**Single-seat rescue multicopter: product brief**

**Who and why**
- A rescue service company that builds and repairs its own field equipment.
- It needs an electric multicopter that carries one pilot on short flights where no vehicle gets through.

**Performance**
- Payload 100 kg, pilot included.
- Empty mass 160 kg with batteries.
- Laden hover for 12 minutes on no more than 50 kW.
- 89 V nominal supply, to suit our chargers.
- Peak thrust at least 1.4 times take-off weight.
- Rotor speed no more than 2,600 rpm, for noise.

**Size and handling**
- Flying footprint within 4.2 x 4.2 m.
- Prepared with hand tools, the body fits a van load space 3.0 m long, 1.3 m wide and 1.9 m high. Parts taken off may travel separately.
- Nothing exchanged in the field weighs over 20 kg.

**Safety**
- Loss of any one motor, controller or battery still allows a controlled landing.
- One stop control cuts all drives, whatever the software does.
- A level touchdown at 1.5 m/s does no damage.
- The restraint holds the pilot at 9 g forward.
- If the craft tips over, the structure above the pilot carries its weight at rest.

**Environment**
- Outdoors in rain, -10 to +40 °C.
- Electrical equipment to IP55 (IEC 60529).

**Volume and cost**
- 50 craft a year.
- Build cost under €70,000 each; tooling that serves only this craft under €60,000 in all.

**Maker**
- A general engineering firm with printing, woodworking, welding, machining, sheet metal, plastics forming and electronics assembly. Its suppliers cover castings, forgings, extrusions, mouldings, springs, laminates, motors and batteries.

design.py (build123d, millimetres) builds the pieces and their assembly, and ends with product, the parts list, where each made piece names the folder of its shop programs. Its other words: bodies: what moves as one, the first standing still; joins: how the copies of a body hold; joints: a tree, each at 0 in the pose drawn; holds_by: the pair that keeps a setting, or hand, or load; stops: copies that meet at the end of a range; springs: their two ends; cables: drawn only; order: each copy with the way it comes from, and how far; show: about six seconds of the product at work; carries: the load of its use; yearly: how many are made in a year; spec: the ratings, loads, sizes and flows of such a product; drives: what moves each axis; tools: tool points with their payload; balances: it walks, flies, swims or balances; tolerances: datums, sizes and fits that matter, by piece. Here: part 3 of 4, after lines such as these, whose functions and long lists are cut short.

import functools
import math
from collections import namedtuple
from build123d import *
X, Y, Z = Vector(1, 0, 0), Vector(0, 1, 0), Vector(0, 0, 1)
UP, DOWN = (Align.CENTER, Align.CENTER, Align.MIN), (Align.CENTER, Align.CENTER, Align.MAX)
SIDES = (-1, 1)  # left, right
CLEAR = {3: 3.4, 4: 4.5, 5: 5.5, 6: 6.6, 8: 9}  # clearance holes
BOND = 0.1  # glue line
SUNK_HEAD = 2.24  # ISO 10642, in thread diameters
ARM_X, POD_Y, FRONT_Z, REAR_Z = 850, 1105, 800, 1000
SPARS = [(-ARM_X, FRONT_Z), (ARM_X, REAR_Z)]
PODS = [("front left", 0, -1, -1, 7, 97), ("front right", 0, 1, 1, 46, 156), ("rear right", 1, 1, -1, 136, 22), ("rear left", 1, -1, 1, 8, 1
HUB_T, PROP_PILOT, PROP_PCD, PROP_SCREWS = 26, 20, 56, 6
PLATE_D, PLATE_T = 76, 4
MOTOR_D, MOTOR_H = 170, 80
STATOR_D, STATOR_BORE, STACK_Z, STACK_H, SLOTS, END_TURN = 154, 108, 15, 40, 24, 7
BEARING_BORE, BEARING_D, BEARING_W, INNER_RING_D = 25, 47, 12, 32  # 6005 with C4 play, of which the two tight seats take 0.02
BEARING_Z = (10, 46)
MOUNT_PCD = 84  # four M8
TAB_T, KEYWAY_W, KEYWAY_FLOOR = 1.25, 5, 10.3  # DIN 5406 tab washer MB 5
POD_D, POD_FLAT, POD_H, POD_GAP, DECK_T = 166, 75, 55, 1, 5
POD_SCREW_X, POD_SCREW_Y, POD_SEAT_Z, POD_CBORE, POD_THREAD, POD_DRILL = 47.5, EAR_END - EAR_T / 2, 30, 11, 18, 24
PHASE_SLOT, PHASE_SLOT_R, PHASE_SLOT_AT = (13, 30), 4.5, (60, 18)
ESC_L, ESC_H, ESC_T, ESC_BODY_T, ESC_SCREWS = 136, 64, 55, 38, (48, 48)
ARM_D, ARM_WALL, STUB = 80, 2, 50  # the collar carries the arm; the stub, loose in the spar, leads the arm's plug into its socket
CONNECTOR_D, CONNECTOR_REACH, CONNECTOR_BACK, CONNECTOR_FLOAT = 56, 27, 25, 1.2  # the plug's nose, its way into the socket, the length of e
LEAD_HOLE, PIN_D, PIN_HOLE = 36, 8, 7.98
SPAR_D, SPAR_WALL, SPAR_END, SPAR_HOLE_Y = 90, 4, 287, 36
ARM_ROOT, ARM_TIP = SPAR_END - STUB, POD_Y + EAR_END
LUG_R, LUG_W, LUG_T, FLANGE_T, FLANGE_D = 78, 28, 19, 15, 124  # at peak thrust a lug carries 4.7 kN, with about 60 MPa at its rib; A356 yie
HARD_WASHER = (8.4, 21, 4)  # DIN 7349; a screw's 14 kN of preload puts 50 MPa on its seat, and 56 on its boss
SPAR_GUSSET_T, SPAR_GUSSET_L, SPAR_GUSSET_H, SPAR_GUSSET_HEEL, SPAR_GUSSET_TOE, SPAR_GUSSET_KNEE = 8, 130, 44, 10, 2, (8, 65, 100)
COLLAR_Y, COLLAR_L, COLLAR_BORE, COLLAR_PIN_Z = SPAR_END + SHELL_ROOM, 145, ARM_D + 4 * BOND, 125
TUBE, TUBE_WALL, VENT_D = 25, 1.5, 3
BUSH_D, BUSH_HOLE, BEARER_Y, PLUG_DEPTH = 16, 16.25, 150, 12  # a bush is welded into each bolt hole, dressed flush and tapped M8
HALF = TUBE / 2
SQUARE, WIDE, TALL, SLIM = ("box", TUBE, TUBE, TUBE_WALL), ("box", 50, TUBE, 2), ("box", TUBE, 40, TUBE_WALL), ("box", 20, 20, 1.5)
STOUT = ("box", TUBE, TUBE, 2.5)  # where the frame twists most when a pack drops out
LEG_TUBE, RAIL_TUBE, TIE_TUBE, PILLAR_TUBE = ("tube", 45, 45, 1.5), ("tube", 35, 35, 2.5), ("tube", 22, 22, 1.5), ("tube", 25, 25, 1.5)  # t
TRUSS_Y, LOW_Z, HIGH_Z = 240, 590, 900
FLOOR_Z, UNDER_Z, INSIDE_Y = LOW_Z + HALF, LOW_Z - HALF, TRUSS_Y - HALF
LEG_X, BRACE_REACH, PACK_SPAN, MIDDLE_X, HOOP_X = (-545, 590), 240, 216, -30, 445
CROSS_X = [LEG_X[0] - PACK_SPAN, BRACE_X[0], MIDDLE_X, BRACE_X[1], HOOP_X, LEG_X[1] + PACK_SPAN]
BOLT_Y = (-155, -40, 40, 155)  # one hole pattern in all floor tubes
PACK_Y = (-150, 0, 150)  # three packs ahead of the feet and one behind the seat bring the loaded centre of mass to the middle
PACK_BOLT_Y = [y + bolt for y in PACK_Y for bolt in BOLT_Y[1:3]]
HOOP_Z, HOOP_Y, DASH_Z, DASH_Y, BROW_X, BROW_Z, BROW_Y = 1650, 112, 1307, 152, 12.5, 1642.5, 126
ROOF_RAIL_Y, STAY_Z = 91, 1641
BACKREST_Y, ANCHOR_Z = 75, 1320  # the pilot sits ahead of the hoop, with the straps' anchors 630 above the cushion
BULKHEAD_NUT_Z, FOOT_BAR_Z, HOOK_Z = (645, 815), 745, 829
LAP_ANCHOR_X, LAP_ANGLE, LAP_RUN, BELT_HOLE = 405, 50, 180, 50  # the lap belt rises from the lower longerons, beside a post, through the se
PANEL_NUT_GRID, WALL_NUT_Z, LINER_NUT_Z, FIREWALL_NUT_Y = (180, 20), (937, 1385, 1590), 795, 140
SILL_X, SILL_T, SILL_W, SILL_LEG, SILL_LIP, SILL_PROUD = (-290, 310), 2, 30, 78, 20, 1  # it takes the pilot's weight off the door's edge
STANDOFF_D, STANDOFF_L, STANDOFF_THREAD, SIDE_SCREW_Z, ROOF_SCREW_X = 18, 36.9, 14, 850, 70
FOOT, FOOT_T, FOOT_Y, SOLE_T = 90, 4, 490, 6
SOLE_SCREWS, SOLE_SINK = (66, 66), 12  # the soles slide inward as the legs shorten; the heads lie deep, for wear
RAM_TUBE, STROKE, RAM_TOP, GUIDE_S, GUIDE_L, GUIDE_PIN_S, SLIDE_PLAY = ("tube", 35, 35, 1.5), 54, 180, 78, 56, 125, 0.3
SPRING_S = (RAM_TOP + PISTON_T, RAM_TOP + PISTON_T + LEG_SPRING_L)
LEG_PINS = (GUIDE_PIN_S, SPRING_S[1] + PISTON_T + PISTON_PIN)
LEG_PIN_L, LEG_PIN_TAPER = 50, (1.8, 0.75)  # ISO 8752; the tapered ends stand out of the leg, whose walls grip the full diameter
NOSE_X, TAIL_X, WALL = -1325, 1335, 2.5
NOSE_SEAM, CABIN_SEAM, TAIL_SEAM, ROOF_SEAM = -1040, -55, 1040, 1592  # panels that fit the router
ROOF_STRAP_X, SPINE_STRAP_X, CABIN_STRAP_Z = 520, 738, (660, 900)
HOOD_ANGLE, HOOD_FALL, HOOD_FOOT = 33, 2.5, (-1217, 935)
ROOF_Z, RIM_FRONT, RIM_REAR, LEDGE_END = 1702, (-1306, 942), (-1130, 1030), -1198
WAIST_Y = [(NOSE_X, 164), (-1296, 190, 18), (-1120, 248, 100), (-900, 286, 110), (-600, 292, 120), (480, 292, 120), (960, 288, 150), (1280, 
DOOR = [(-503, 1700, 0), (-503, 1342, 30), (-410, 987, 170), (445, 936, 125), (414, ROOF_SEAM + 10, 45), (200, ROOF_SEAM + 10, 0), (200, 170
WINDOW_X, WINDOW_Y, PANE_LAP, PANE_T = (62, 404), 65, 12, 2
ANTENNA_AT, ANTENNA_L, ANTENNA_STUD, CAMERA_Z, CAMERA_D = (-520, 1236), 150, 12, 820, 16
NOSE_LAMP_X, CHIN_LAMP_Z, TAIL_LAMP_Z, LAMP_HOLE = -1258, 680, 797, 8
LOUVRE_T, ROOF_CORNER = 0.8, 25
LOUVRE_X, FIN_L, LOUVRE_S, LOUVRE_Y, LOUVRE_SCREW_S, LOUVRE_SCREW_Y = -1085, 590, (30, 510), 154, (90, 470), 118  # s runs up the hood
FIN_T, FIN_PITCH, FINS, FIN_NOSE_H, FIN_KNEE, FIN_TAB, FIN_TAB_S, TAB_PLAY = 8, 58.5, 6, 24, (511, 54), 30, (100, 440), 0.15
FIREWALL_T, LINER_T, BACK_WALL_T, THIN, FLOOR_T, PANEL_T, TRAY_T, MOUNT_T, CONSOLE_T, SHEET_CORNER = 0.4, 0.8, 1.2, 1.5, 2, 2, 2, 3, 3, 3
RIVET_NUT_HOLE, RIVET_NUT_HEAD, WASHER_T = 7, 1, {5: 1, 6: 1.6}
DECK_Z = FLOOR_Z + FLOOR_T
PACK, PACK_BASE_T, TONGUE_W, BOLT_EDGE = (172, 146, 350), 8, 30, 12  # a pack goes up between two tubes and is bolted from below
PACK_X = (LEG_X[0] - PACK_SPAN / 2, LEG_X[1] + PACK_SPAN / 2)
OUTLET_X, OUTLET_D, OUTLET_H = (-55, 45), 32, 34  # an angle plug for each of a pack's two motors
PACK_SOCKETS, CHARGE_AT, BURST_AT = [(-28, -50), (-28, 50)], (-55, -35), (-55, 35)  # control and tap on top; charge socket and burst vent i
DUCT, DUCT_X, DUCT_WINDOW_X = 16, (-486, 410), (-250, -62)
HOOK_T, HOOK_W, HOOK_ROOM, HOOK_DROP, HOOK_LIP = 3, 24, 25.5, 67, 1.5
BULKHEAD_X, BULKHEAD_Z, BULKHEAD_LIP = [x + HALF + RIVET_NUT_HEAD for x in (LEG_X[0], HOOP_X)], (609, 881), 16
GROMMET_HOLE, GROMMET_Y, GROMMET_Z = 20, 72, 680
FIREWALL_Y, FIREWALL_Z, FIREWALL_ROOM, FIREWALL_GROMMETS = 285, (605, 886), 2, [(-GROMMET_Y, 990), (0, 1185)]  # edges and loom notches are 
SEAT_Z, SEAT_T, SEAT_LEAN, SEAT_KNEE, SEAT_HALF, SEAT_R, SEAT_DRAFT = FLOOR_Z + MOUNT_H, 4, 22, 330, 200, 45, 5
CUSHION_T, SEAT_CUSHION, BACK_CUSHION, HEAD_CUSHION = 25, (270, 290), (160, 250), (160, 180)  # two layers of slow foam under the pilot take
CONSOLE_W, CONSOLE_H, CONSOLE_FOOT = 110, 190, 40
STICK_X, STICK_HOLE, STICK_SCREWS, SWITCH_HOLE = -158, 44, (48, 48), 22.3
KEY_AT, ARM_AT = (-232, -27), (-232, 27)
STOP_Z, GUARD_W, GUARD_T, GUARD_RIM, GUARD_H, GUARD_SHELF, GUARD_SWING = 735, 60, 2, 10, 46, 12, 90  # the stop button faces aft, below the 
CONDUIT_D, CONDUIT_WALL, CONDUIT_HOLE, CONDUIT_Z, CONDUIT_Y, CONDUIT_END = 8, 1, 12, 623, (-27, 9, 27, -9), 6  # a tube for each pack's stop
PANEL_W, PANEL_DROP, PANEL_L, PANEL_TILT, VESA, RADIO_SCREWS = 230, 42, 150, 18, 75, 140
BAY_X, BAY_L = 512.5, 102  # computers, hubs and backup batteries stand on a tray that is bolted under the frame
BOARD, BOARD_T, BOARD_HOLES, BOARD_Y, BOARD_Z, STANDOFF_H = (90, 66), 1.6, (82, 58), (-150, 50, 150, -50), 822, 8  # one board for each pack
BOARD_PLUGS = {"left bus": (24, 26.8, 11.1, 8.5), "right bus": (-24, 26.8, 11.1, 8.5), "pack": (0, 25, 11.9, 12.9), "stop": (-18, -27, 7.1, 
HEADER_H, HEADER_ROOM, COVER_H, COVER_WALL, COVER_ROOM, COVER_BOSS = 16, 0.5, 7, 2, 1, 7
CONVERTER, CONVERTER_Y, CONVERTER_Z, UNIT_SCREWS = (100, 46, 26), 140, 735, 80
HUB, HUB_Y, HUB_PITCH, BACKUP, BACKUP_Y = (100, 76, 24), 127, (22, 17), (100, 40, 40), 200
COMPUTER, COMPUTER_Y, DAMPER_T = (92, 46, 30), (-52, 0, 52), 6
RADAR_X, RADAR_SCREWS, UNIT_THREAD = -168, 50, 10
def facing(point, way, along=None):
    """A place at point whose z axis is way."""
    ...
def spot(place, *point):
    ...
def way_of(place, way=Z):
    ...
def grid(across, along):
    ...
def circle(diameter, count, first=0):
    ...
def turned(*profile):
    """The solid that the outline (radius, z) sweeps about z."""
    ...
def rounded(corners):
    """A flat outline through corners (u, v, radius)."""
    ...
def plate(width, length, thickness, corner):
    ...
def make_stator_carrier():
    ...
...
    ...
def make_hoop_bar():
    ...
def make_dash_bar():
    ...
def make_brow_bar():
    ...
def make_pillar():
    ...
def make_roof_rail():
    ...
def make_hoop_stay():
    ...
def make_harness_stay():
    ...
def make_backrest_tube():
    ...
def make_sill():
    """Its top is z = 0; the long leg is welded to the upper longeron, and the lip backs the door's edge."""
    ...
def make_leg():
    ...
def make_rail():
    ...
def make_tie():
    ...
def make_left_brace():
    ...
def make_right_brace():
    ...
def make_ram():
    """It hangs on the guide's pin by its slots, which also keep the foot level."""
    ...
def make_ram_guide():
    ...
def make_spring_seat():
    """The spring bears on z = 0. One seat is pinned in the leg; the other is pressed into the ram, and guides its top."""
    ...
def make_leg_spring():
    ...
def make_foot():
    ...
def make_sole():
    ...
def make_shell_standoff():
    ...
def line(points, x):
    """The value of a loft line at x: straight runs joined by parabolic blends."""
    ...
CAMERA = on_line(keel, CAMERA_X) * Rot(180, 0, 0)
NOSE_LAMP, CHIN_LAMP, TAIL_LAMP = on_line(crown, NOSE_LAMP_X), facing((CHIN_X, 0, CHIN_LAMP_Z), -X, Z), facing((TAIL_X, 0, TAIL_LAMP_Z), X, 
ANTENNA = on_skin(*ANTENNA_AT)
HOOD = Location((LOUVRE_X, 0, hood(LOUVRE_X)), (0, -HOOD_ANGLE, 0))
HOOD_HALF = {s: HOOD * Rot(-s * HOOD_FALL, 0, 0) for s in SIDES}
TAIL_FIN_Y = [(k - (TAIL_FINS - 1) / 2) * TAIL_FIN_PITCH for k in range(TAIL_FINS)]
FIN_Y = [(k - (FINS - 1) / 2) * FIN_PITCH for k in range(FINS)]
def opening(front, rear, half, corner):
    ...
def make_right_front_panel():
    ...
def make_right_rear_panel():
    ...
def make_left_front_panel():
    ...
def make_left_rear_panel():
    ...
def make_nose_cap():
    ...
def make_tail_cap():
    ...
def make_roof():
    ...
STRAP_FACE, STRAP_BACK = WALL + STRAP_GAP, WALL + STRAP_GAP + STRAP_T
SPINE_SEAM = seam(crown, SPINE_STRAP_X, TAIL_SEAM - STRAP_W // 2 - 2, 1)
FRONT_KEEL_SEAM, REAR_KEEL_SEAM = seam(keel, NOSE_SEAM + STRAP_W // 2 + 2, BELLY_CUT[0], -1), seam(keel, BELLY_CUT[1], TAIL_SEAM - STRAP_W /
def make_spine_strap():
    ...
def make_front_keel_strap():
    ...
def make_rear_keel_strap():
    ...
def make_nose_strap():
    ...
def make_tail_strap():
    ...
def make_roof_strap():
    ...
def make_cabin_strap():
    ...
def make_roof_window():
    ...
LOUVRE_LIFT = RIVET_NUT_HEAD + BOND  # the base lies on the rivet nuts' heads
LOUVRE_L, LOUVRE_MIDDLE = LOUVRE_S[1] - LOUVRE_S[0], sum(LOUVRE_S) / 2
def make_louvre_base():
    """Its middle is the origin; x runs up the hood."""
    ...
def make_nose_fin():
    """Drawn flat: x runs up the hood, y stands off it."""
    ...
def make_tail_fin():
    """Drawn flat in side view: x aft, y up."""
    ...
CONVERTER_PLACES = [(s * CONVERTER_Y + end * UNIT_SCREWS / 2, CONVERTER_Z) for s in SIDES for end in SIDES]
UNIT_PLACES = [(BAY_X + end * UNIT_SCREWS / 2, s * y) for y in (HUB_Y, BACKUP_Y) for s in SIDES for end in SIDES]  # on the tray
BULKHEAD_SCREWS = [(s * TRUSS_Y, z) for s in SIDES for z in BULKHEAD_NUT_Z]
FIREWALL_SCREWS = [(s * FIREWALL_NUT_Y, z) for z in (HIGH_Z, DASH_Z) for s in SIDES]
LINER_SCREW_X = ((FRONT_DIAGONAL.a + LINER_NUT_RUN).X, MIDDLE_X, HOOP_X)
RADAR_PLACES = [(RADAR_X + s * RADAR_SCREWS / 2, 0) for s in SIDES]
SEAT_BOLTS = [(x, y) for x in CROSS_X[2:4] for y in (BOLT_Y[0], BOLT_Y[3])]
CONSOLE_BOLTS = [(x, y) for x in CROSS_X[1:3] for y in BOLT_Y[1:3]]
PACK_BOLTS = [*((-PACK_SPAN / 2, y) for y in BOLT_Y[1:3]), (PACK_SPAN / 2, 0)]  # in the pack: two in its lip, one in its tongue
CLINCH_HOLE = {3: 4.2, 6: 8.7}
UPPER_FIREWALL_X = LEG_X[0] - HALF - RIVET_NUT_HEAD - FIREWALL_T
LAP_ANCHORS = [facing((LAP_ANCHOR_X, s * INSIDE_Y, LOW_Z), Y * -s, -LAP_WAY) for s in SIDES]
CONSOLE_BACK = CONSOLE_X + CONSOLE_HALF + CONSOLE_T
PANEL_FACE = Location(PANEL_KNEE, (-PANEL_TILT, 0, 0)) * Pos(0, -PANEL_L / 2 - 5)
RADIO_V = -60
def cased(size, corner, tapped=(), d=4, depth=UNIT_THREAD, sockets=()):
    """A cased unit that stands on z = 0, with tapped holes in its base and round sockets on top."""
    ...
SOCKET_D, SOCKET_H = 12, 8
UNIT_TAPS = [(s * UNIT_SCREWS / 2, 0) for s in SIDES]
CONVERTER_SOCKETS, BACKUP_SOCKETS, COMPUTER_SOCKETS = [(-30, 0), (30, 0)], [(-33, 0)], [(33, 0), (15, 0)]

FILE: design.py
HUB_SOCKETS = [((row - 1.5) * HUB_PITCH[0], (n - 1.5) * HUB_PITCH[1]) for row in range(4) for n in range(4)]
RADAR_TAPS, RADIO_TAPS = [(s * RADAR_SCREWS / 2, 0) for s in SIDES], [(s * RADIO_SCREWS / 2, 0) for s in SIDES]


def make_battery_pack():
    """Its base bears on the frame's underside at z = 0; the tongue, toward +x, passes between the legs."""
    middle, end = (TUBE - WIDE[1]) / 4, PACK_SPAN / 2 + BOLT_EDGE
    with BuildPart() as pack:
        with BuildSketch():
            add(opening(-end, middle + PACK[0] / 2, PACK[1] / 2, 10))
            RectangleRounded(2 * end, TONGUE_W, 6)
            with Locations(*PACK_BOLTS):
                Circle(CLEAR[8] / 2, mode=Mode.SUBTRACT)
        extrude(amount=-PACK_BASE_T)
        add(Pos(middle, 0) * cased(PACK, 10, sockets=[(x - middle, y) for x, y in PACK_SOCKETS]))
        with Locations(*[(x, 0, PACK[2]) for x in OUTLET_X]):
            Cylinder(OUTLET_D / 2, OUTLET_H, align=UP)  # interlocked, and free to swivel
        with Locations((*CHARGE_AT, -PACK_BASE_T)):
            Cylinder(18, 16, align=DOWN)  # capped; the charger is plugged in under the belly
        with Locations((*BURST_AT, -PACK_BASE_T)):
            Cylinder(22, 6, align=DOWN)  # a failed cell vents downward, outside the hull
        with Locations((middle, 0, -PACK_BASE_T)):
            Box(18, 120, 26, align=DOWN)  # handle
            Box(18, 96, 18, align=DOWN, mode=Mode.SUBTRACT)
            with Locations((45, 0)):
                Box(30, 60, 20, align=DOWN)  # a rescuer pulls this disconnect from outside
    return pack.part


def make_bus_hub():
    return cased(HUB, 3, UNIT_TAPS, sockets=HUB_SOCKETS)


def make_converter():
    return cased(CONVERTER, 3, UNIT_TAPS, sockets=CONVERTER_SOCKETS)


def make_backup_battery():
    return cased(BACKUP, 3, UNIT_TAPS, sockets=BACKUP_SOCKETS)


def make_flight_computer():
    return cased(COMPUTER, 4, sockets=COMPUTER_SOCKETS)


def make_damper_pad():
    with BuildPart() as pad:
        add(plate(COMPUTER[0], COMPUTER_Y[2] - COMPUTER_Y[0] + COMPUTER[1], DAMPER_T, 4))
    return pad.part


def make_satellite_receiver():
    return turned((0, 0), (24, 0), (24, 10), (19, 16), (0, 16))


def make_height_radar():
    return cased((70, 50, 20), 4, RADAR_TAPS)


def make_radio():
    return cased((RADIO_SCREWS + 16, 34, 22), 3, RADIO_TAPS)


def make_display():
    with BuildPart() as display:
        add(cased((190, 112, 24), 6, grid(VESA, VESA)))
        with Locations((0, 0, 24)):
            Box(156, 90, 2, mode=Mode.SUBTRACT)
    return display.part


STICK_BODY = 52


def make_control_stick():
    """Its flange bears on the console's underside at z = 0."""
    with BuildPart() as stick:
        add(Rot(180, 0, 0) * cased((62, 62, STICK_BODY), 5, grid(*STICK_SCREWS)))
        add(turned((0, 0), (21, 0), (21, 10), (16, 16), (19, 22), (13, 28), (16, 34), (9, 42), (9, 55), (15, 60), (17, 105), (15, 135), (20, 150), (20, 165), (12, 175), (0, 176)))
    return stick.part


SWITCH_D, SWITCH_DEPTH = 22, 46


def panel_switch(*front):
    """A 22 mm panel switch with this outline above the panel."""
    return turned((0, -SWITCH_DEPTH), (10, -SWITCH_DEPTH), (10, -14), (SWITCH_D / 2, -14), (SWITCH_D / 2, 0), (15, 0), *front)


def make_stop_button():
    return panel_switch((15, 10), (9, 11), (9, 20), (20, 20), (20, 30), (15, 37), (0, 39))


GUARD_HINGE = (GUARD_W / 2 - GUARD_T, 0, GUARD_RIM + GUARD_T)


def make_stop_guard():
    """It is clamped under the button; x runs up. The open lid lies on its shelf."""
    with BuildPart() as guard:
        with Locations((GUARD_SHELF / 2, 0)):
            add(plate(GUARD_W + GUARD_SHELF, GUARD_W + 4 * GUARD_T, GUARD_RIM, 3))
        with Locations((0, 0, GUARD_T)):
            add(plate(GUARD_W - 2 * GUARD_T, GUARD_W - 2 * GUARD_T, GUARD_RIM, 3), mode=Mode.SUBTRACT)
        Hole(SWITCH_HOLE / 2)
        with Locations(*[Pos(GUARD_HINGE) * Pos(0, s * (GUARD_W / 2 + GUARD_T / 2 + 0.3)) for s in SIDES]):
            Cylinder(2 * GUARD_T, GUARD_T, rotation=(90, 0, 0))
    return guard.part


def make_stop_guard_lid():
    """A spring in its hinge shuts it. A knock on it goes into the guard's rim, and leaves the button alone."""
    half = GUARD_W / 2
    with BuildPart() as lid:
        extrude(Plane.XZ * rounded([(-half - 5, GUARD_RIM, 0), (half, GUARD_RIM, GUARD_T), (half, GUARD_H, 4), (-half, GUARD_H, 4), (-half, GUARD_RIM + GUARD_T, 0), (-half - 5, GUARD_RIM + GUARD_T, 0)]), half, both=True)
        Box(GUARD_W - 2 * GUARD_T, GUARD_W - 2 * GUARD_T, GUARD_H - GUARD_T, align=UP, mode=Mode.SUBTRACT)
    return lid.part


def make_arming_button():
    return panel_switch((15, 9), (11, 9), (11, 7), (0, 7))


def make_key_switch():
    with BuildPart() as switch:
        add(panel_switch((15, 9), (9.5, 9), (9.5, 16), (0, 16)))
        with Locations((0, 0, 26)):
            Cylinder(12, 2.5, rotation=(90, 0, 0))
    return switch.part


def make_antenna():
    """A rubber whip on a square base; it leans toward -x to stand out level from the flank."""
    lean = math.degrees(math.asin(way_of(ANTENNA).Z)) - 8
    with BuildPart() as antenna:
        add(cased((40, 40, 12), 5))
        Cylinder(ANTENNA_STUD / 2 - 0.05, 12, align=DOWN)
        with Locations(Location((0, 0, 8), (0, -lean, 0))):
            add(turned((0, 0), (10, 0), (11, 50), (8, ANTENNA_L - 30), (4, ANTENNA_L), (0, ANTENNA_L)))
    return antenna.part


def make_camera():
    return turned((0, -24), (CAMERA_D / 2 - 0.05, -24), (CAMERA_D / 2 - 0.05, 0), (11, 0), (11, 3), (8, 7), (0, 8))


def make_nose_lamp():
    return cased((64, 256, 4), 3)


def make_landing_lamp():
    with BuildPart() as lamp:
        add(cased((44, 126, 6), 5))
        with Locations((0, 0, 6)), GridLocations(0, 40, 1, 3):
            Cylinder(15, 2, mode=Mode.SUBTRACT)
    return lamp.part


def make_tail_lamp():
    return cased((104, 180, 57), 8)


WEBBING_W, CROTCH_W, WEBBING_T, ANCHOR_T = 44, 25, 1.6, 3
SHOULDER_ANCHOR = facing((HOOP_X - HALF, 0, ANCHOR_Z), -X, Z)
BUCKLE = Vector(170, 0, SEAT_Z + SEAT_T + 2 * CUSHION_T + BOND)


def make_harness():
    """Shoulder straps and lap belt run from steel anchors to the buckle on the seat. The pilot sits on two crotch straps, which branch off the lap belt and hold the buckle down."""
    with BuildPart() as harness:
        with Locations(BUCKLE):
            Cylinder(36, 22, align=UP)
        for s, lap in zip(SIDES, LAP_ANCHORS):
            shoulder, hip = Pos(0, s * BACKREST_Y) * SHOULDER_ANCHOR, spot(lap, -LAP_RUN - 12, 0, 44)
            straps = [(WEBBING_W, Y, [spot(shoulder, -22, 0, ANCHOR_T), spot(shoulder, -32, 0, 32), Vector(398, s * BACKREST_Y, 950), Vector(366, s * 70, 860), BUCKLE + Vector(20, s * 23, 14)]),
                      (WEBBING_W, way_of(lap, Y), [spot(lap, -22, 0, ANCHOR_T), spot(lap, 8 - LAP_RUN, 0, 12), hip]), (WEBBING_W, X, [hip, BUCKLE + Vector(0, s * 25, 12)]),
                      (CROTCH_W, X, [hip, BUCKLE + Vector(85, s * 125, 1.4), BUCKLE + Vector(-40, s * 42, 1.4), BUCKLE + Vector(-18, s * 14, 8)])]
            for anchor in (shoulder, lap):
                with BuildSketch(Plane(anchor)):
                    SlotCenterPoint((-11.5, 0), (0, 0), 22)
                extrude(amount=ANCHOR_T)
            for width, across_it, points in straps:
                for a, b in zip(points, points[1:]):
                    with Locations(facing((a + b) / 2, b - a, across_it)):
                        Box(width, WEBBING_T, (b - a).length + 3)
            with Locations(shoulder, lap):
                Cylinder(CLEAR[8] / 2, 4 * ANCHOR_T, mode=Mode.SUBTRACT)
    return harness.part


# ================================================================ standard parts

def screw(d, length, head, key, socket):
    with BuildPart() as part:
        add(turned((0, -length), (d / 2 - 0.6, -length), (d / 2, 0.6 - length), (d / 2, 0), *head, (0, head[-1][1])))
        with BuildSketch(Plane.XY.offset(head[-1][1])):
            RegularPolygon(key / 2, 6, major_radius=False)
        extrude(amount=-socket, mode=Mode.SUBTRACT)
    return part.part


def make_cap_screw(d, length):
    """ISO 4762"""
    across_head, key = {3: (5.5, 2.5), 4: (7, 3), 6: (10, 5), 8: (13, 6)}[d]
    return screw(d, length, [(across_head / 2, 0), (across_head / 2, 0.9 * d), (0.45 * across_head, d)], key, 0.55 * d)


def make_button_screw(d, length):
    """ISO 7380"""
    radius, height, key = 0.95 * d if d < 6 else 0.875 * d, 0.55 * d, {4: 2.5, 5: 3, 6: 4}[d]
    return screw(d, length, [(radius, 0), (radius, 0.15 * height), (0.9 * radius, 0.4 * height), (0.42 * radius + 0.3, height)], key, 0.6 * height)


def make_countersunk_screw(d, length):
    """ISO 10642"""
    radius = SUNK_HEAD * d / 2
    with BuildPart() as part:
        add(turned((0, -length), (d / 2 - 0.3, -length), (d / 2, 0.3 - length), (d / 2, d / 2 - radius), (radius, 0), (0, 0)))
        with BuildSketch():
            RegularPolygon(d / 3, 6, major_radius=False)
        extrude(amount=-0.4 * d, mode=Mode.SUBTRACT)
    return part.part


def make_nut(d, flats, height):
    with BuildPart() as nut:
        with BuildSketch():
            RegularPolygon(flats / 2, 6, major_radius=False)
        extrude(amount=height)
        edge = min(0.062 * flats, height / 3)
        add(turned((0, 0), (flats / 2, 0), (0.58 * flats, edge), (0.58 * flats, height - edge), (flats / 2, height), (0, height)), mode=Mode.INTERSECT)
        Hole(d / 2)
    return nut.part


def make_pin(length):
    """ISO 2338"""
    r = PIN_D / 2
    return turned((0, 0), (r - 0.8, 0), (r, 0.8), (r, length - 0.8), (r - 0.8, length), (0, length))


def make_rivet_nut():
    return turned((2.5, -12), (3.05, -12), (3.45, -11.6), (3.45, 0), (5, 0), (5, RIVET_NUT_HEAD), (2.8, RIVET_NUT_HEAD), (2.8, -6.5), (2.5, -6.5))


def make_clinch_nut(d, outside, height):
    return turned((d / 2, -0.9), (CLINCH_HOLE[d] / 2, -0.9), (CLINCH_HOLE[d] / 2, 0), (outside / 2, 0), (outside / 2, height), (d / 2, height))


def make_board_standoff():
    return turned((1.5, 0), (CLINCH_HOLE[3] / 2, 0), (CLINCH_HOLE[3] / 2, STANDOFF_H), (1.5, STANDOFF_H))


def make_washer(bore, outside, thickness):
    with BuildPart() as washer:
        Cylinder(outside / 2, thickness, align=UP)
        Hole(bore / 2)
    return washer.part


def make_wide_washer(d):
    """ISO 7093"""
    return make_washer({5: 5.3, 6: 6.4}[d], 3 * d, WASHER_T[d])


def make_spring_pin():
    """ISO 8752, about its middle; the slot lies in the line of the load."""
    with BuildPart() as pin:
        Cylinder(PIN_D / 2, LEG_PIN_L)
        chamfer(pin.edges().filter_by(GeomType.CIRCLE), *LEG_PIN_TAPER, reference=pin.faces().filter_by(GeomType.CYLINDER)[0])
        Hole(PIN_D / 2 - 1.5)
        with Locations((-PIN_D / 2, 0)):
            Box(PIN_D, 1, LEG_PIN_L, mode=Mode.SUBTRACT)
    return pin.part


def make_lead_bush():
    outside, bore = LEAD_HOLE / 2 - BOND, 15
    return turned((bore + 1, -10), (outside, -10), (outside, 0), (21, 0), (21, 2), (bore + 1, 2), (bore, 1), (bore, -9))


def make_cable_duct():
    """Leads leave it by the slots beside the console."""
    length = DUCT_X[1] - DUCT_X[0]
    with BuildPart() as duct:
        with Locations((0, 0, DUCT / 2)):
            Box(length, DUCT, DUCT)
            Box(length, DUCT - 2, DUCT - 2, mode=Mode.SUBTRACT)
            with Locations(((sum(DUCT_WINDOW_X) - sum(DUCT_X)) / 2, 0)):
                Box(DUCT_WINDOW_X[1] - DUCT_WINDOW_X[0], DUCT, DUCT - 3, mode=Mode.SUBTRACT)
    return duct.part


def make_duct_pad():
    with BuildPart() as pad:
        add(plate(TUBE, DUCT, FLOOR_T, 2))
    return pad.part


def make_tube_plug(section):
    """Its face is flush with the tube's end, at z = 0."""
    width, height = (size - 2 * (section[3] + BOND) for size in section[1:3])
    with BuildPart() as plug:
        with Locations((0, 0, -PLUG_DEPTH)):
            add(plate(width, height, PLUG_DEPTH, 1.5))
            add(plate(width - 4, height - 4, PLUG_DEPTH - 2, 1), mode=Mode.SUBTRACT)
    return plug.part


def make_grommet(sheet, hole=GROMMET_HOLE, bore=15):
    r, lip = hole / 2, 0.6 * hole
    return turned((bore / 2, -2), (lip, -2), (lip, 0), (r, 0), (r, sheet), (lip, sheet), (lip, sheet + 2), (bore / 2, sheet + 2))


# ================================================================ places

def arm_frame(spar, side):
    """On the arm's axis at the centre plane, with y outward."""
    x, z = SPARS[spar]
    return Location((x, 0, z), (0, 0, 90 - 90 * side))


ARMS = [arm_frame(spar, side) for _, spar, side, *_ in PODS]
ALONG_ARM = [arm * facing((0, 0, 0), Y, Z) for arm in ARMS]  # z outward, x up
COLLAR_SEATS = [arm * Pos(x, y, COLLAR_Y + LUG_T - 1) for arm in ALONG_ARM for x, y in circle(2 * LUG_R, 4)]
HALVES = [arm * Pos(0, POD_Y) * Rot(0, turn, 0) for arm in ARMS for turn in (0, 180)]
MOTORS = [half * Pos(0, 0, POD_H) for half in HALVES]
ROTOR_NAMES = [f"{pod[0]} {level}" for pod in PODS for level in ("upper", "lower")]
TURNING = [pod[3] * level for pod in PODS for level in (1, -1)]
BLADE_ANGLES = [angle for pod in PODS for angle in pod[4:]]
ROTORS = [facing(motor.position, way_of(motor), X.rotate(Axis.Z, angle)) for motor, angle in zip(MOTORS, BLADE_ANGLES)]
PROPELLERS = [Location(spot(rotor, 0, 0, MOTOR_H + HUB_T / 2), (0, 0, angle)) for rotor, angle in zip(ROTORS, BLADE_ANGLES)]
HUB_SPRINGS = [rotor * Pos(x, y, MOTOR_H + HUB_T + PLATE_T) for rotor in ROTORS for x, y in circle(PROP_PCD, PROP_SCREWS)]
CONTROLLERS = [half * facing((POD_FLAT, 0, 0), X, Y) for half in HALVES]
TURNED_ROUND, FLIP = [Rot(0, 0, 180), Location()], Rot(180, 0, 0)  # left, right; upside down
GEAR_TURN = Pos(sum(LEG_X), 0) * Rot(0, 0, 180)
FEET = [Pos(x, 0) * turn * Pos(0, FOOT_Y) for x in LEG_X for turn in TURNED_ROUND]
LEGS = [Pos(x, 0) * turn * facing(leg_point(0, 1, 0), LEG_WAY, X) for x in LEG_X for turn in TURNED_ROUND]  # z up the leg
FOOT_NAMES = [f"{end} {side} foot" for end in ("front", "rear") for side in ("left", "right")]
STANDOFFS = [*[facing((MIDDLE_X, s * (TRUSS_Y + HALF), SIDE_SCREW_Z), Y * s) for s in SIDES], *[Pos(ROOF_SCREW_X, s * ROOF_RAIL_Y, HOOP_Z + HALF) for s in SIDES]]
LOWER_FIREWALL, BULKHEAD_PLACE, UPPER_FIREWALL = (facing((x, 0, 0), X, Y) for x in (*BULKHEAD_X, UPPER_FIREWALL_X))
PANEL = facing((LEG_X[0] + HALF + RIVET_NUT_HEAD, 0, DASH_Z), X, Y)
DISPLAY, RADIO = PANEL * PANEL_FACE * Pos(0, 10, PANEL_T), PANEL * PANEL_FACE * Pos(0, RADIO_V) * FLIP
BACK_WALL_PLACE = facing((HOOP_X - HALF - RIVET_NUT_HEAD, 0, 0), -X, Z)

SILL_FALL = (DOOR[2][1] - DOOR[3][1]) / (DOOR[3][0] - DOOR[2][0])
SILLS = [Location((sum(SILL_X) / 2, s * (TRUSS_Y + HALF + SILL_T), DOOR[2][1] + SILL_PROUD - SILL_FALL * (sum(SILL_X) / 2 - DOOR[2][0])), (0, math.degrees(math.atan(SILL_FALL)), 0)) * turn
         for s, turn in zip(SIDES, TURNED_ROUND)]
HOOK_POSTS = [(s, x, f"{post}-{n + first}") for n, s in enumerate(SIDES) for x, post, first in ((LEG_X[0], "Bulkhead post", 1), (MIDDLE_X, "Post", 1), (HOOP_X, "Bulkhead post", 3))]
HOOKS = [facing((x, s * (TRUSS_Y + HALF), HOOK_Z), Y * s, Z) for s, x, _ in HOOK_POSTS]
Fixing = namedtuple("Fixing", "holds place grip host")  # a rivet nut and its screw
FIXINGS = [
    *(Fixing(name, wall * Pos(y, z, -RIVET_NUT_HEAD), grip, f"Bulkhead post-{first + (y > 0)}")
      for name, wall, grip, first in (("Lower firewall-1", LOWER_FIREWALL, FIREWALL_T, 1), ("Bulkhead-1", BULKHEAD_PLACE, THIN, 3)) for y, z in BULKHEAD_SCREWS),
    *(Fixing("Upper firewall-1", facing((LEG_X[0] - HALF, y, z), -X), FIREWALL_T, "Dash bar-1" if z == DASH_Z else "Cross tube-3") for y, z in FIREWALL_SCREWS),
    *(Fixing("Instrument panel-1", PANEL * Pos(y, z, -RIVET_NUT_HEAD), PANEL_T, "Dash bar-1") for y, z in grid(*PANEL_NUT_GRID)),
    *(Fixing("Back wall-1", facing((HOOP_X - HALF, s * BACKREST_Y, z), -X), BACK_WALL_T, f"Backrest tube-{n}") for n, s in enumerate(SIDES, 1) for z in WALL_NUT_Z),
    *(Fixing(f"Side liner-{n}", facing((x, s * INSIDE_Y, LINER_NUT_Z), Y * -s), LINER_T, host)
      for n, s in enumerate(SIDES, 1) for x, host in zip(LINER_SCREW_X, (f"Front diagonal-{n}", f"Post-{n}", f"Bulkhead post-{n + 2}"))),
    *(Fixing(f"Loom hook-{n}", hook, HOOK_T - RIVET_NUT_HEAD, post[2]) for n, (hook, post) in enumerate(zip(HOOKS, HOOK_POSTS), 1)),
    *(Fixing("Louvre base-1", HOOD_HALF[s] * Pos(at, s * LOUVRE_SCREW_Y, BOND), LOUVRE_T, f"{side} front panel-1") for s, side in zip(SIDES, ("Left", "Right")) for at in LOUVRE_SCREW_S)]
LOUVRE = HOOD * Pos(LOUVRE_MIDDLE, 0, LOUVRE_LIFT / math.cos(math.radians(HOOD_FALL)))
PACKS = [*(Pos(PACK_X[0], y, UNDER_Z) for y in PACK_Y), Pos(PACK_X[1], 0, UNDER_Z) * Rot(0, 0, 180)]
SHROUD_PLACE = PACKS[3] * Pos(0, 0, TUBE)  # x runs forward
TRAY_Z = UNDER_Z - TRAY_T
FLOOR_BOLTS = [Pos(x, y, z) for places, z in ((CONSOLE_BOLTS, DECK_Z + CONSOLE_T), (SEAT_BOLTS, FLOOR_Z + MOUNT_T)) for x, y in places]
LEAD_BUSHES = [*(half * facing((ARM_D / 2, 0, 0), X) for half in HALVES), *(facing((x - math.copysign(SPAR_D / 2, x), s * SPAR_HOLE_Y, z), X * -x) for x, z in SPARS for s in SIDES)]
ANCHORS = [*[Pos(0, s * BACKREST_Y) * SHOULDER_ANCHOR for s in SIDES], *LAP_ANCHORS]
CONSOLE_TOP = DECK_Z + CONSOLE_H
STOP = facing((CONSOLE_BACK, 0, STOP_Z), X, Z)
SWITCHES = [STOP, *(Pos(*at, CONSOLE_TOP) for at in (KEY_AT, ARM_AT))]
BOARDS = [BULKHEAD_PLACE * Pos(y, BOARD_Z, STANDOFF_H) * Rot(0, 0, 180) for y in BOARD_Y]
CONVERTERS = [BULKHEAD_PLACE * Pos(s * CONVERTER_Y, CONVERTER_Z, THIN) for s in SIDES]
HUBS, BACKUPS = ([Pos(BAY_X, s * y, UNDER_Z) for s in SIDES] for y in (HUB_Y, BACKUP_Y))
COMPUTERS = [Pos(BAY_X, y, UNDER_Z + DAMPER_T) for y in COMPUTER_Y]
ANTENNAS = [facing([p * k for p, k in zip(ANTENNA.position, (1, s, 1))], [w * k for w, k in zip(way_of(ANTENNA), (1, s, 1))], Z) * Pos(0, 0, 1.5 * BOND) for s in SIDES]
RECEIVERS = [Pos(HOOP_X, s * 50, HOOP_Z + HALF) for s in SIDES]
UNIT_SCREW_PLACES = {"tray": [Pos(x, y, TRAY_Z) * FLIP for x, y in UNIT_PLACES], "converters": [BULKHEAD_PLACE * Pos(y, z) * FLIP for y, z in CONVERTER_PLACES],
                     "radar": [Pos(x, y, DECK_Z) for x, y in RADAR_PLACES], "stick": [Pos(STICK_X + x, y, CONSOLE_TOP) for x, y in grid(*STICK_SCREWS)],
                     "display": [DISPLAY * Pos(x, y, -PANEL_T) * FLIP for x, y in grid(VESA, VESA)], "radio": [RADIO * Pos(x, y, -PANEL_T) * FLIP for x, y in RADIO_TAPS]}


def both_sides(member, y=TRUSS_Y, x=0):
    return [Pos(x, s * y) * place_of(member) for s in SIDES]


def placed(places, piece):
    return [place * piece for place in places]


def ends(member, *places):
    """Both ends of each copy of a tube, looking outward."""
    return [place * facing((at, 0, 0), way, Y) for place in places for at, way in ((0, -X), ((member.b - member.a).length, X))]


HOOP_BAR_PLACE, DASH_BAR_PLACE, BROW_BAR_PLACE = (Pos(x, 0, z) * place_of(bar) for x, z, bar in ((HOOP_X, HOOP_Z, HOOP_BAR), (LEG_X[0], DASH_Z, DASH_BAR), (BROW_X, BROW_Z, BROW_BAR)))
SQUARE_ENDS, STOUT_ENDS = ends(LOWER_LONGERON, *both_sides(LOWER_LONGERON)), ends(HOOP_BAR, HOOP_BAR_PLACE)
TALL_ENDS = [*ends(DASH_BAR, DASH_BAR_PLACE), *ends(BROW_BAR, BROW_BAR_PLACE)]
BUSHES = [*((f"{tube}-{n}", Pos(x, y, LOW_Z)) for tube, places, bolts in (("Pack tube", CROSS_X[:1], PACK_BOLT_Y), ("Floor tube", CROSS_X[1:], BOLT_Y), ("Leg beam", LEG_X, PACK_Y))
            for n, x in enumerate(places, 1) for y in bolts),
          *((f"{tube}-{n}", anchor * Pos(0, 0, -HALF)) for tube, anchors in (("Lower longeron", LAP_ANCHORS), ("Backrest tube", ANCHORS[:2])) for n, anchor in enumerate(anchors, 1))]


# ================================================================ looms

RED, BLACK, GREY = "#b3261e silicone", "black silicone", "#4a4a4e rubber"
POWER_D, PHASE_D, BUS_D, SIGNAL_D, SENSOR_D, BEND = 10, 7, 5, 4, 3, 3.3  # 35 mm2 aluminium and 16 mm2 copper leads; bends in diameters
RIBBON, ABREAST, LANE = 7.6, 5.5, 6.25  # a feed's plus and minus lie beside its bus lead; two feeds lie abreast in a spar, and in two lanes in the hooks
CHANNEL_Y, GAP_X, TRUNK_Z, LANE_Z = TRUSS_Y + HALF + HOOK_T + HOOK_ROOM / 2, -766, 776, DECK_Z + 6
CROSSING_X, DROP_X, RISER_Y, OUTLET_Z = 545, 539, 180, UNDER_Z + PACK[2] + OUTLET_H / 2 + 1.5
# For each motor: its pack, the outlet there, and its place abreast. A pack feeds an upper and a lower motor on diagonal arms, which turn opposite ways.
FEEDS = [(0, 0, 1), (1, 0, -1), (2, 0, -1), (3, 0, 1), (1, 1, -1), (0, 1, 1), (3, 1, -1), (2, 1, 1)]


def cable(d, finish, *corners, bend=0):
    """Straight runs from corner to corner, joined by bends; in a loom they bend as its thickest lead does."""
    points = [Vector(c) for c in corners]
    ways = [(b - a).normalized() for a, b in zip(points, points[1:])]
    through = [(points[0], ways[0])]
    for corner, before, after in zip(points[1:], ways, ways[1:]):
        reach = max(BEND * max(d, bend) * math.tan(math.radians(before.get_angle(after)) / 2), d)
        through += [(corner - before * reach, before), (corner + after * reach, after)]
    through.append((points[-1], ways[-1]))
    return {"d": d, "finish": finish, "through": [["airframe", [round(v, 2) for v in p], [round(v, 4) for v in w]] for p, w in through]}


def beside(corners, offset):
    """The run that keeps its place beside these corners through every bend."""
    corners = [Vector(c) for c in corners]
    points = [corners[0] + offset]
    for a, b, c in zip(corners, corners[1:], corners[2:]):
        way = (b - a).normalized()
        mitre = (way + (c - b).normalized()).normalized()
        points.append(b + offset - way * offset.dot(mitre) / way.dot(mitre))
        offset = offset - mitre * 2 * offset.dot(mitre)
    return [*points, corners[-1] + offset]


def arm_cables(k):
    """Supply and bus of controller k, past both pins to the arm's connector; the three phases and the winding's thermistor."""
    half, root = HALVES[k], ARM_ROOT + CONNECTOR_BACK - POD_Y
    for d, finish, back, high, spread in ((POWER_D, RED, 0, 5.5, (11, 12)), (POWER_D, BLACK, 0, -5.5, (11, -12)), (BUS_D, GREY, -9, 0, (22, 12))):
        yield cable(d, finish, *(spot(half, *p) for p in ((POD_FLAT, back, high), (spread[0], back, high), (spread[0], root, spread[1]))))
    for d, finish, y in ((SENSOR_D, GREY, 6.7), *((PHASE_D, BLACK, 12 + 7.3 * n) for n in range(3))):
        yield cable(d, finish, *(spot(half, *p) for p in ((POD_FLAT, y, 5), (42, y, 5), (PHASE_SLOT_AT[0] + 4, y, POD_H + STACK_Z - END_TURN + 1.8))), bend=PHASE_D)


def feed_way(k, x, y, z):
    """The corners of feed k, from the spar's bush at y, z toward its outlet at x."""
    pack, outlet, abreast = FEEDS[k]
    s = 1 if PACKS[pack].position.Y > 0 or pack == 3 else -1
    flank = s * (CHANNEL_Y + (LANE if pack % 2 else -LANE))
    if pack < 3 and not outlet:  # up between the front spar and the packs
        return [(GAP_X, y, z), (GAP_X, y, OUTLET_Z)]
    if pack == 3 and outlet:  # from the rear spar straight down on the rear pack
        return [(775, y, z), (700, y / 2, OUTLET_Z)]
    if pack == 3:  # aft along the flank
        return [(GAP_X, y, z), (GAP_X, 120, z), (GAP_X, RISER_Y, TRUNK_Z), (GAP_X, flank, TRUNK_Z), (630, flank, TRUNK_Z), (x, 130, TRUNK_Z), (x, 130, OUTLET_Z)]
    across, high, drop = CROSSING_X - LANE * abreast * (s < 0), z + 35 * (s > 0), x - 47 * (pack == 1)  # across behind the seat, and forward along the far flank
    return [*[(770, y, z), (680, y, high)] * (high > z), (across, y, high), (across, s * RISER_Y, high), (across, s * RISER_Y, TRUNK_Z), (across, flank, TRUNK_Z),
            (drop, flank, TRUNK_Z), (drop, flank, OUTLET_Z), *[(drop, -90, OUTLET_Z)] * (pack == 1)]


def feed_cables(k):
    """Plus, bus and minus of motor k, from the socket in the spar to its pack."""
    (pack, outlet, abreast), (_, spar, s, *_) = FEEDS[k], PODS[k // 2]
    (x, z), plug = SPARS[spar], spot(PACKS[pack], OUTLET_X[outlet], 0, OUTLET_Z - UNDER_Z)
    x, y = x - math.copysign(ABREAST, x) * abreast, s * (SPAR_HOLE_Y + ABREAST * abreast)
    way = [(x, s * (ARM_ROOT - CONNECTOR_REACH - CONNECTOR_BACK), z), (x, y, z), *feed_way(k, plug.X, y, z)]
    way.append(plug + (Vector(way[-1]) - plug).normalized() * (OUTLET_D / 2 - 1))
    for d, finish, offset in ((POWER_D, RED, RIBBON), (BUS_D, GREY, 0), (POWER_D, BLACK, -RIBBON)):
        yield cable(d, finish, *beside(way, Z * offset), bend=POWER_D)


def socket_of(place, size, at):
    return spot(place, *at, size[2] + SOCKET_H)


def hub_socket(side, row, n):
    """Rows count aft, and n outward."""
    return socket_of(HUBS[side], HUB, HUB_SOCKETS[4 * row + (n if side else 3 - n)])


def board_plug(k, name):
    return spot(BOARDS[k], *BOARD_PLUGS[name][:2], BOARD_T + HEADER_H)


def signal(*corners):
    return cable(SIGNAL_D, GREY, *corners)


def jumper(a, b, z):
    return signal(a, (a.X, a.Y, z), (b.X, b.Y, z), b)


def up_to_wall(start, end, x, low, high):
    """From a socket on the tray to one on the bulkhead, which looks aft."""
    return signal(start, (start.X, start.Y, low), (x, end.Y, high), (x, end.Y, end.Z), end)


def from_pack(n, socket, end, x):
    """A pack's control or tap lead, to a socket on the bulkhead; from the nose it lies on the feeds in the hooks."""
    start = socket_of(PACKS[n], PACK, PACK_SOCKETS[socket])
    if n == 3:
        return signal(start, start + Z * 20, (x, start.Y, start.Z + 20), (x, end.Y, end.Z), end)
    s, high, low = 1 if n else -1, OUTLET_Z + 31 + 5 * (n % 2 - socket), TRUNK_Z + 20  # the two packs of one diagonal take opposite flanks
    lane = s * (CHANNEL_Y + LANE * (n % 2 - socket))
    return signal(start, (start.X, start.Y, high), (-578, lane, high), (-578, lane, low), (x, lane, low), *[(x, s * 215, low)] * socket, (x, end.Y, end.Z), end)


def into_cabin(run, s, lane, level):
    """On through a grommet of the bulkhead to one of the four places in a duct on the floor."""
    dy, dz = 4.4 * lane - 2.2, 2.2 * level
    last, y, z = Vector(run[-1]), s * (GROMMET_Y + dy), GROMMET_Z + dz
    return [*run, (last.X, last.Y, z), (480, y, z), (436 - dz, y, z), (436 - dz, y, LANE_Z + dz)]


def into_console(run, x, y, z):
    _, lane, low = run[-1]
    return [*run, (x, lane, low), (x, y, low), (x, y, z)]


def up_firewall(run, z, room=0):
    _, y, low = run[-1]
    return [*run, (-522 + room, y, low), (-522 + room, y, z)]


def bus_cables(side):
    """One of the two 12 V buses, and all that hangs on both."""
    s, switches = SIDES[side], CONSOLE_TOP - SWITCH_DEPTH
    feed, out = (socket_of(CONVERTERS[side], CONVERTER, at) for at in CONVERTER_SOCKETS[::-s])
    yield from_pack(3 - side, 1, feed, 509)
    yield up_to_wall(hub_socket(side, 0, 1), out, 509, 630, 700)
    yield jumper(hub_socket(side, 0, 3), socket_of(BACKUPS[side], BACKUP, BACKUP_SOCKETS[0]), 645)
    for n, computer in enumerate(COMPUTERS[::-s]):
        yield jumper(hub_socket(side, 3, n), socket_of(computer, COMPUTER, COMPUTER_SOCKETS[side]), 637 + 5 * n)
    for n, k in enumerate(sorted(range(len(BOARDS)), key=lambda k: s * BOARD_Y[k])):
        yield up_to_wall(hub_socket(side, 2, n), board_plug(k, ("left bus", "right bus")[side]), 514 + 5 * side, 655 + 5 * n, 705 + 5 * n)
    receiver, socket = RECEIVERS[side], hub_socket(side, 0, 0)
    yield signal(spot(receiver, 24, 0, 5), spot(receiver, 44, 0, 5), (462, s * 56, 1590), (462, s * 56, 960), (500, s * 100, 890), (500, s * 100, 705), socket + Z * 40, socket)
    yield signal(*into_console(into_cabin([hub_socket(side, 1, 0)], s, 0, 1), STICK_X + 20, s * 12, CONSOLE_TOP - CONSOLE_T - STICK_BODY))
    yield signal(*into_console(into_cabin([hub_socket(side, 1, 1)], s, 0, -1), KEY_AT[0] - 4 * s, KEY_AT[1] + 4 * s, switches))


def channel_cables(k):
    """Board k has a lead of its own to its pack, and another through a conduit of its own to its contact of the stop button."""
    stop, y = board_plug(k, "stop"), CONDUIT_Y[k]
    level = 1 if abs(y) == max(CONDUIT_Y) else -1
    contact = spot(STOP, 4 * level, 0, GUARD_T - SWITCH_DEPTH) + Y * math.copysign(4, y)
    riser = contact.X - 20 - 4 * level
    yield from_pack(k, 0, board_plug(k, "pack"), 526 + 5 * (k == 1))
    yield signal(stop, (DROP_X, stop.Y, stop.Z), (DROP_X, stop.Y, 690), (DROP_X, y, 665), (DROP_X, y, CONDUIT_Z), (riser, y, CONDUIT_Z), (riser, contact.Y, contact.Z), contact)


def cabin_cables():
    """What the flight doesn't need hangs on one bus only."""
    yield jumper(Vector(*ARM_AT, CONSOLE_TOP - SWITCH_DEPTH), Vector(STICK_X - 20, 0, CONSOLE_TOP - CONSOLE_T - STICK_BODY), CONSOLE_TOP - STICK_BODY - 28)
    yield signal(*into_console(into_cabin([hub_socket(1, 1, 2)], 1, 1, 1), RADAR_X, 38, 645), (RADAR_X, 0, 645), (RADAR_X, 0, FLOOR_Z))
    for s, n, unit, at, back in ((1, 3, DISPLAY, (3, 0, 0), (3, 0, -36)), (-1, 3, RADIO, (-40, 0, 22), (-40, 0, 52))):
        run, near = up_firewall(into_cabin([hub_socket(s > 0, 1, n)], s, 1, -1), 1020), spot(unit, *back)
        yield signal(*run, (near.X, run[-1][1], near.Z), near, spot(unit, *at))
    for s, antenna in zip(SIDES, ANTENNAS):
        yield signal(spot(RADIO, s * (RADIO_SCREWS / 2 + 8), 0, 14), spot(RADIO, s * 130, 0, 14), spot(antenna, 0, 0, -32), spot(antenna, 0, 0, -12))
    (lamp_y, lamp_z), (_, camera_z) = FIREWALL_GROMMETS
    yield signal(spot(CAMERA, 0, 0, -24), spot(CAMERA, 0, 0, -60), (-900, 0, 1040), (-620, 0, camera_z), spot(DISPLAY, -3, 0, -45), spot(DISPLAY, -3, 0, 0))
    run = up_firewall(into_cabin([hub_socket(0, 1, 2)], -1, 1, 1), lamp_z - 40, 4.4)
    yield signal(*run, (run[-1][0], lamp_y, lamp_z), (-600, lamp_y, lamp_z), (-900, -20, lamp_z), spot(NOSE_LAMP, 0, -1.9, -40), spot(NOSE_LAMP, 0, -1.9, BOND))
    yield signal(spot(NOSE_LAMP, 0, 1.9, BOND), spot(NOSE_LAMP, 0, 1.9, -30), (-1120, 20, 850), spot(CHIN_LAMP, 0, 0, -70), spot(CHIN_LAMP, 0, 0, BOND))
    start = hub_socket(0, 3, 3)
    yield signal(start, (start.X, start.Y, 690), (900, -115, TAIL_LAMP_Z), spot(TAIL_LAMP, 0, 0, -60), spot(TAIL_LAMP, 0, 0, BOND))


if __name__ == "__main__":
    assembly = Compound(children=[
        *placed(both_sides(LOWER_LONGERON), make_lower_longeron()),  # Lower longeron
        *placed(both_sides(UPPER_LONGERON), make_upper_longeron()),  # Upper longeron
        Pos(CROSS_X[0], 0, LOW_Z) * place_of(PACK_TUBE) * make_pack_tube(),  # Pack tube-1
        *placed([Pos(x, 0, LOW_Z) * place_of(FLOOR_TUBE) for x in CROSS_X[1:]], make_floor_tube()),  # Floor tube
        *placed([Pos(x, 0, LOW_Z) * place_of(LEG_BEAM) for x in LEG_X], make_leg_beam()),  # Leg beam
        *placed(both_sides(FRONT_BEARER, BEARER_Y), make_front_bearer()),  # Front bearer
        *placed(both_sides(REAR_BEARER, BEARER_Y), make_rear_bearer()),  # Rear bearer
        *placed([Pos(x, 0, z) * place_of(CROSS_TUBE) for x, z in ((HOOP_X, HIGH_Z), (LEG_X[0], FOOT_BAR_Z), (LEG_X[0], HIGH_Z))], make_cross_tube()),  # Cross tube
        *placed([p for x in (MIDDLE_X, LEG_X[1]) for p in both_sides(POST, x=x)], make_post()),  # Post
        *placed([p for x in (LEG_X[0], HOOP_X) for p in both_sides(BULKHEAD_POST, x=x)], make_bulkhead_post()),  # Bulkhead post
        *placed(both_sides(FRONT_DIAGONAL), make_front_diagonal()),  # Front diagonal
        *placed(both_sides(REAR_DIAGONAL), make_rear_diagonal()),  # Rear diagonal
        *placed(both_sides(UPPER_NOSE_STRUT), make_upper_nose_strut()),  # Upper nose strut
        *placed(both_sides(LOWER_NOSE_STRUT), make_lower_nose_strut()),  # Lower nose strut
        *placed(both_sides(PACK_HANGER), make_pack_hanger()),  # Pack hanger
        *placed(both_sides(UPPER_TAIL_STRUT), make_upper_tail_strut()),  # Upper tail strut
        *placed(both_sides(LOWER_TAIL_STRUT), make_lower_tail_strut()),  # Lower tail strut
        *placed([facing((x, 0, z), Y * -x, X * -x) for x, z in SPARS], make_spar()),  # Spar
        *placed([arm * Pos(0, 0, SPAR_END - FLANGE_T) for arm in ALONG_ARM], make_spar_flange()),  # Spar flange
        *placed([arm * Rot(0, 0, turn) * Location((SPAR_D / 2, -SPAR_GUSSET_T / 2, SPAR_END - FLANGE_T), (-90, 0, 0)) for arm in ALONG_ARM for turn in (0, 180)], make_spar_gusset()),  # Spar gusset
        *placed([Pos(HOOP_X, 0) * turn * place_of(HOOP_UPRIGHT) for turn in TURNED_ROUND], make_hoop_upright()),  # Hoop upright
        *placed([Pos(LEG_X[0], 0) * turn * place_of(DASH_UPRIGHT) for turn in TURNED_ROUND], make_dash_upright()),  # Dash upright
        HOOP_BAR_PLACE * make_hoop_bar(),  # Hoop bar-1
        DASH_BAR_PLACE * make_dash_bar(),  # Dash bar-1
        BROW_BAR_PLACE * make_brow_bar(),  # Brow bar-1
        *placed([place_of(Member(PILLAR_TUBE, a, b, X, X, X.cross(b - a))) for a, b in ([Vector(p.X, s * p.Y, p.Z) for p in PILLAR[1:3]] for s in SIDES)], make_pillar()),  # Pillar
        *placed(both_sides(ROOF_RAIL, ROOF_RAIL_Y), make_roof_rail()),  # Roof rail
        *placed(both_sides(HOOP_STAY, HOOP_Y), make_hoop_stay()),  # Hoop stay
        *placed(both_sides(HARNESS_STAY, BACKREST_Y), make_harness_stay()),  # Harness stay
        *placed(both_sides(BACKREST_TUBE, BACKREST_Y), make_backrest_tube()),  # Backrest tube
        *placed([place for _, place in BUSHES], make_tapped_bush()),  # Tapped bush
        *placed(SILLS, make_sill()),  # Sill
        *placed(SQUARE_ENDS, make_tube_plug(SQUARE)),  # Square plug
        *placed(STOUT_ENDS, make_tube_plug(STOUT)),  # Hoop plug
        *placed(TALL_ENDS, make_tube_plug(TALL)),  # Oblong plug
        *placed(STANDOFFS, make_shell_standoff()),  # Shell standoff
        *placed([Pos(x, 0) * turn * place_of(LEG) for x in LEG_X for turn in TURNED_ROUND], make_leg()),  # Leg
        *placed([turn * place_of(RAIL) for turn in (GEAR_TURN, Location())], make_rail()),  # Rail
        *placed([Pos(x, 0) * place_of(TIE) for x in LEG_X], make_tie()),  # Tie
        *placed([turn * place_of(LEFT_BRACE) for turn in (Location(), GEAR_TURN)], make_left_brace()),  # Left brace
        *placed([turn * place_of(RIGHT_BRACE) for turn in (Location(), GEAR_TURN)], make_right_brace()),  # Right brace
        *placed([Pos(x, 0) * turn * place_of(RAM) for x in LEG_X for turn in TURNED_ROUND], make_ram()),  # Ram
        *placed([leg * Pos(0, 0, GUIDE_S) for leg in LEGS], make_ram_guide()),  # Ram guide
        *placed([leg * Pos(0, 0, at) * turn for leg in LEGS for at, turn in zip(SPRING_S, (FLIP, Location()))], make_spring_seat()),  # Spring seat
        *placed([leg * Pos(0, 0, SPRING_S[0]) for leg in LEGS], make_leg_spring()),  # Leg spring
        *placed([leg * facing((0, 0, at), X, Z * way) for leg in LEGS for at, way in zip(LEG_PINS, (1, -1))], make_spring_pin()),  # Leg pin
        *placed([foot * Pos(0, 0, SOLE_T) for foot in FEET], make_foot()),  # Foot
        *placed(FEET, make_sole()),  # Sole
        *placed([foot * Pos(x, y, (SOLE_SINK - SUNK_HEAD * 4) / 2) * FLIP for foot in FEET for x, y in grid(*SOLE_SCREWS)], make_countersunk_screw(4, 8)),  # Sole screw

        make_nose_cap(),  # Nose cap-1
        make_left_front_panel(),  # Left front panel-1
        make_right_front_panel(),  # Right front panel-1
        make_left_rear_panel(),  # Left rear panel-1
        make_right_rear_panel(),  # Right rear panel-1
        make_tail_cap(),  # Tail cap-1
        make_roof(),  # Roof-1
        make_nose_strap(),  # Nose strap-1
        make_tail_strap(),  # Tail strap-1
        make_roof_strap(),  # Roof strap-1
        SPINE_SEAM.place * make_spine_strap(),  # Spine strap-1
        FRONT_KEEL_SEAM.place * make_front_keel_strap(),  # Front keel strap-1
        REAR_KEEL_SEAM.place * make_rear_keel_strap(),  # Rear keel strap-1
        *placed([facing((CABIN_SEAM, s * (line(WAIST_Y, CABIN_SEAM) - STRAP_FACE), sum(CABIN_STRAP_Z) / 2), Y * -s, Z) for s in SIDES], make_cabin_strap()),  # Cabin strap

        Pos(0, 0, ROOF_Z - WALL - BOND - PANE_T) * make_roof_window(),  # Roof window-1
        *placed([place * Pos(0, 0, STANDOFF_L + BOND + WALL) for place in STANDOFFS[:2]], make_wide_washer(5)),  # Side washer
        *placed([place * Pos(0, 0, STANDOFF_L + BOND + WALL) for place in STANDOFFS[2:]], make_wide_washer(5)),  # Shell washer
        *placed([place * Pos(0, 0, STANDOFF_L + BOND + WALL + WASHER_T[5]) for place in STANDOFFS], make_button_screw(5, 12)),  # Shell screw
        LOUVRE * make_louvre_base(),  # Louvre base-1
        *placed([LOUVRE * Rot(-math.copysign(HOOD_FALL, y), 0, 0) * Pos(-LOUVRE_MIDDLE, y + FIN_T / 2, LOUVRE_T) * Rot(90, 0, 0) for y in FIN_Y], make_nose_fin()),  # Nose fin
        *placed([Pos(0, y + FIN_T / 2) * Rot(90, 0, 0) for y in TAIL_FIN_Y], make_tail_fin()),  # Tail fin
        *placed([fixing.place for fixing in FIXINGS], make_rivet_nut()),  # Rivet nut
        *placed([fixing.place * Pos(0, 0, RIVET_NUT_HEAD + fixing.grip) for fixing in FIXINGS], make_button_screw(5, 16)),  # Panel screw
        *placed(ANTENNAS, make_antenna()),  # Antenna
        CAMERA * Pos(0, 0, BOND) * make_camera(),  # Camera-1
        NOSE_LAMP * Pos(0, 0, BOND) * make_nose_lamp(),  # Nose lamp-1
        CHIN_LAMP * Pos(0, 0, BOND) * make_landing_lamp(),  # Landing lamp-1
        TAIL_LAMP * Pos(0, 0, BOND) * make_tail_lamp(),  # Tail lamp-1

        *placed([arm * Pos(0, 0, ARM_ROOT) for arm in ALONG_ARM], make_arm()),  # Arm
        *placed([arm * Pos(0, 0, ARM_TIP) for arm in ALONG_ARM], make_arm_plug()),  # Arm plug
        *placed([arm * Pos(0, 0, ARM_ROOT) for arm in ALONG_ARM], make_arm_connector()),  # Arm connector
        *placed([arm * Pos(0, 0, ARM_ROOT) for arm in ALONG_ARM], make_arm_socket()),  # Arm socket
        *placed([arm * Pos(0, 0, COLLAR_Y) for arm in ALONG_ARM], make_collar()),  # Collar
        *placed([arm * facing((-45, COLLAR_Y + COLLAR_PIN_Z, 0), X) for arm in ARMS], make_pin(90)),  # Collar pin
        *placed(COLLAR_SEATS, make_washer(*HARD_WASHER)),  # Collar washer
        *placed([seat * Pos(0, 0, HARD_WASHER[2]) for seat in COLLAR_SEATS], make_cap_screw(8, 40)),  # Collar screw, thread lock
        *placed(HALVES, make_pod_half()),  # Pod half
        *placed([arm * Pos(0, POD_Y - POD_SCREW_Y, -50) for arm in ARMS], make_pin(100)),  # Pod pin
        *placed([half * Pos(-POD_SCREW_X, s * POD_SCREW_Y, POD_SEAT_Z) for half in HALVES for s in SIDES], make_cap_screw(6, 45)),  # Pod screw
        *placed(CONTROLLERS, make_motor_controller()),  # Motor controller
        *placed([unit * Pos(x, y, ESC_BODY_T) for unit in CONTROLLERS for x, y in grid(*ESC_SCREWS)], make_cap_screw(4, 45)),  # Controller screw
        *placed(MOTORS, make_stator_carrier()),  # Stator carrier
        *placed([motor * Pos(x, y, -DECK_T) * FLIP for motor in MOTORS for x, y in circle(MOUNT_PCD, 4, 45)], make_cap_screw(8, 20)),  # Motor screw, thread lock
        *placed(MOTORS, make_stator()),  # Stator
        *placed([motor * Pos(0, 0, z) for motor in MOTORS for z in BEARING_Z], make_bearing_outer_ring()),  # Bearing outer ring
        *placed([rotor * Pos(0, 0, z) for rotor in ROTORS for z in BEARING_Z], make_bearing_inner_ring()),  # Bearing inner ring
        *placed([rotor * Pos(0, 0, BEARING_Z[0] + BEARING_W) for rotor in ROTORS], make_bearing_spacer()),  # Bearing spacer
        *placed(ROTORS, make_shaft()),  # Shaft
        *placed([rotor * Pos(0, 0, BEARING_Z[0]) * FLIP for rotor in ROTORS], make_tab_washer()),  # Tab washer
        *placed([rotor * Pos(0, 0, BEARING_Z[0] - TAB_T) * FLIP for rotor in ROTORS], make_shaft_nut()),  # Shaft nut
        *placed(ROTORS, make_bell()),  # Bell
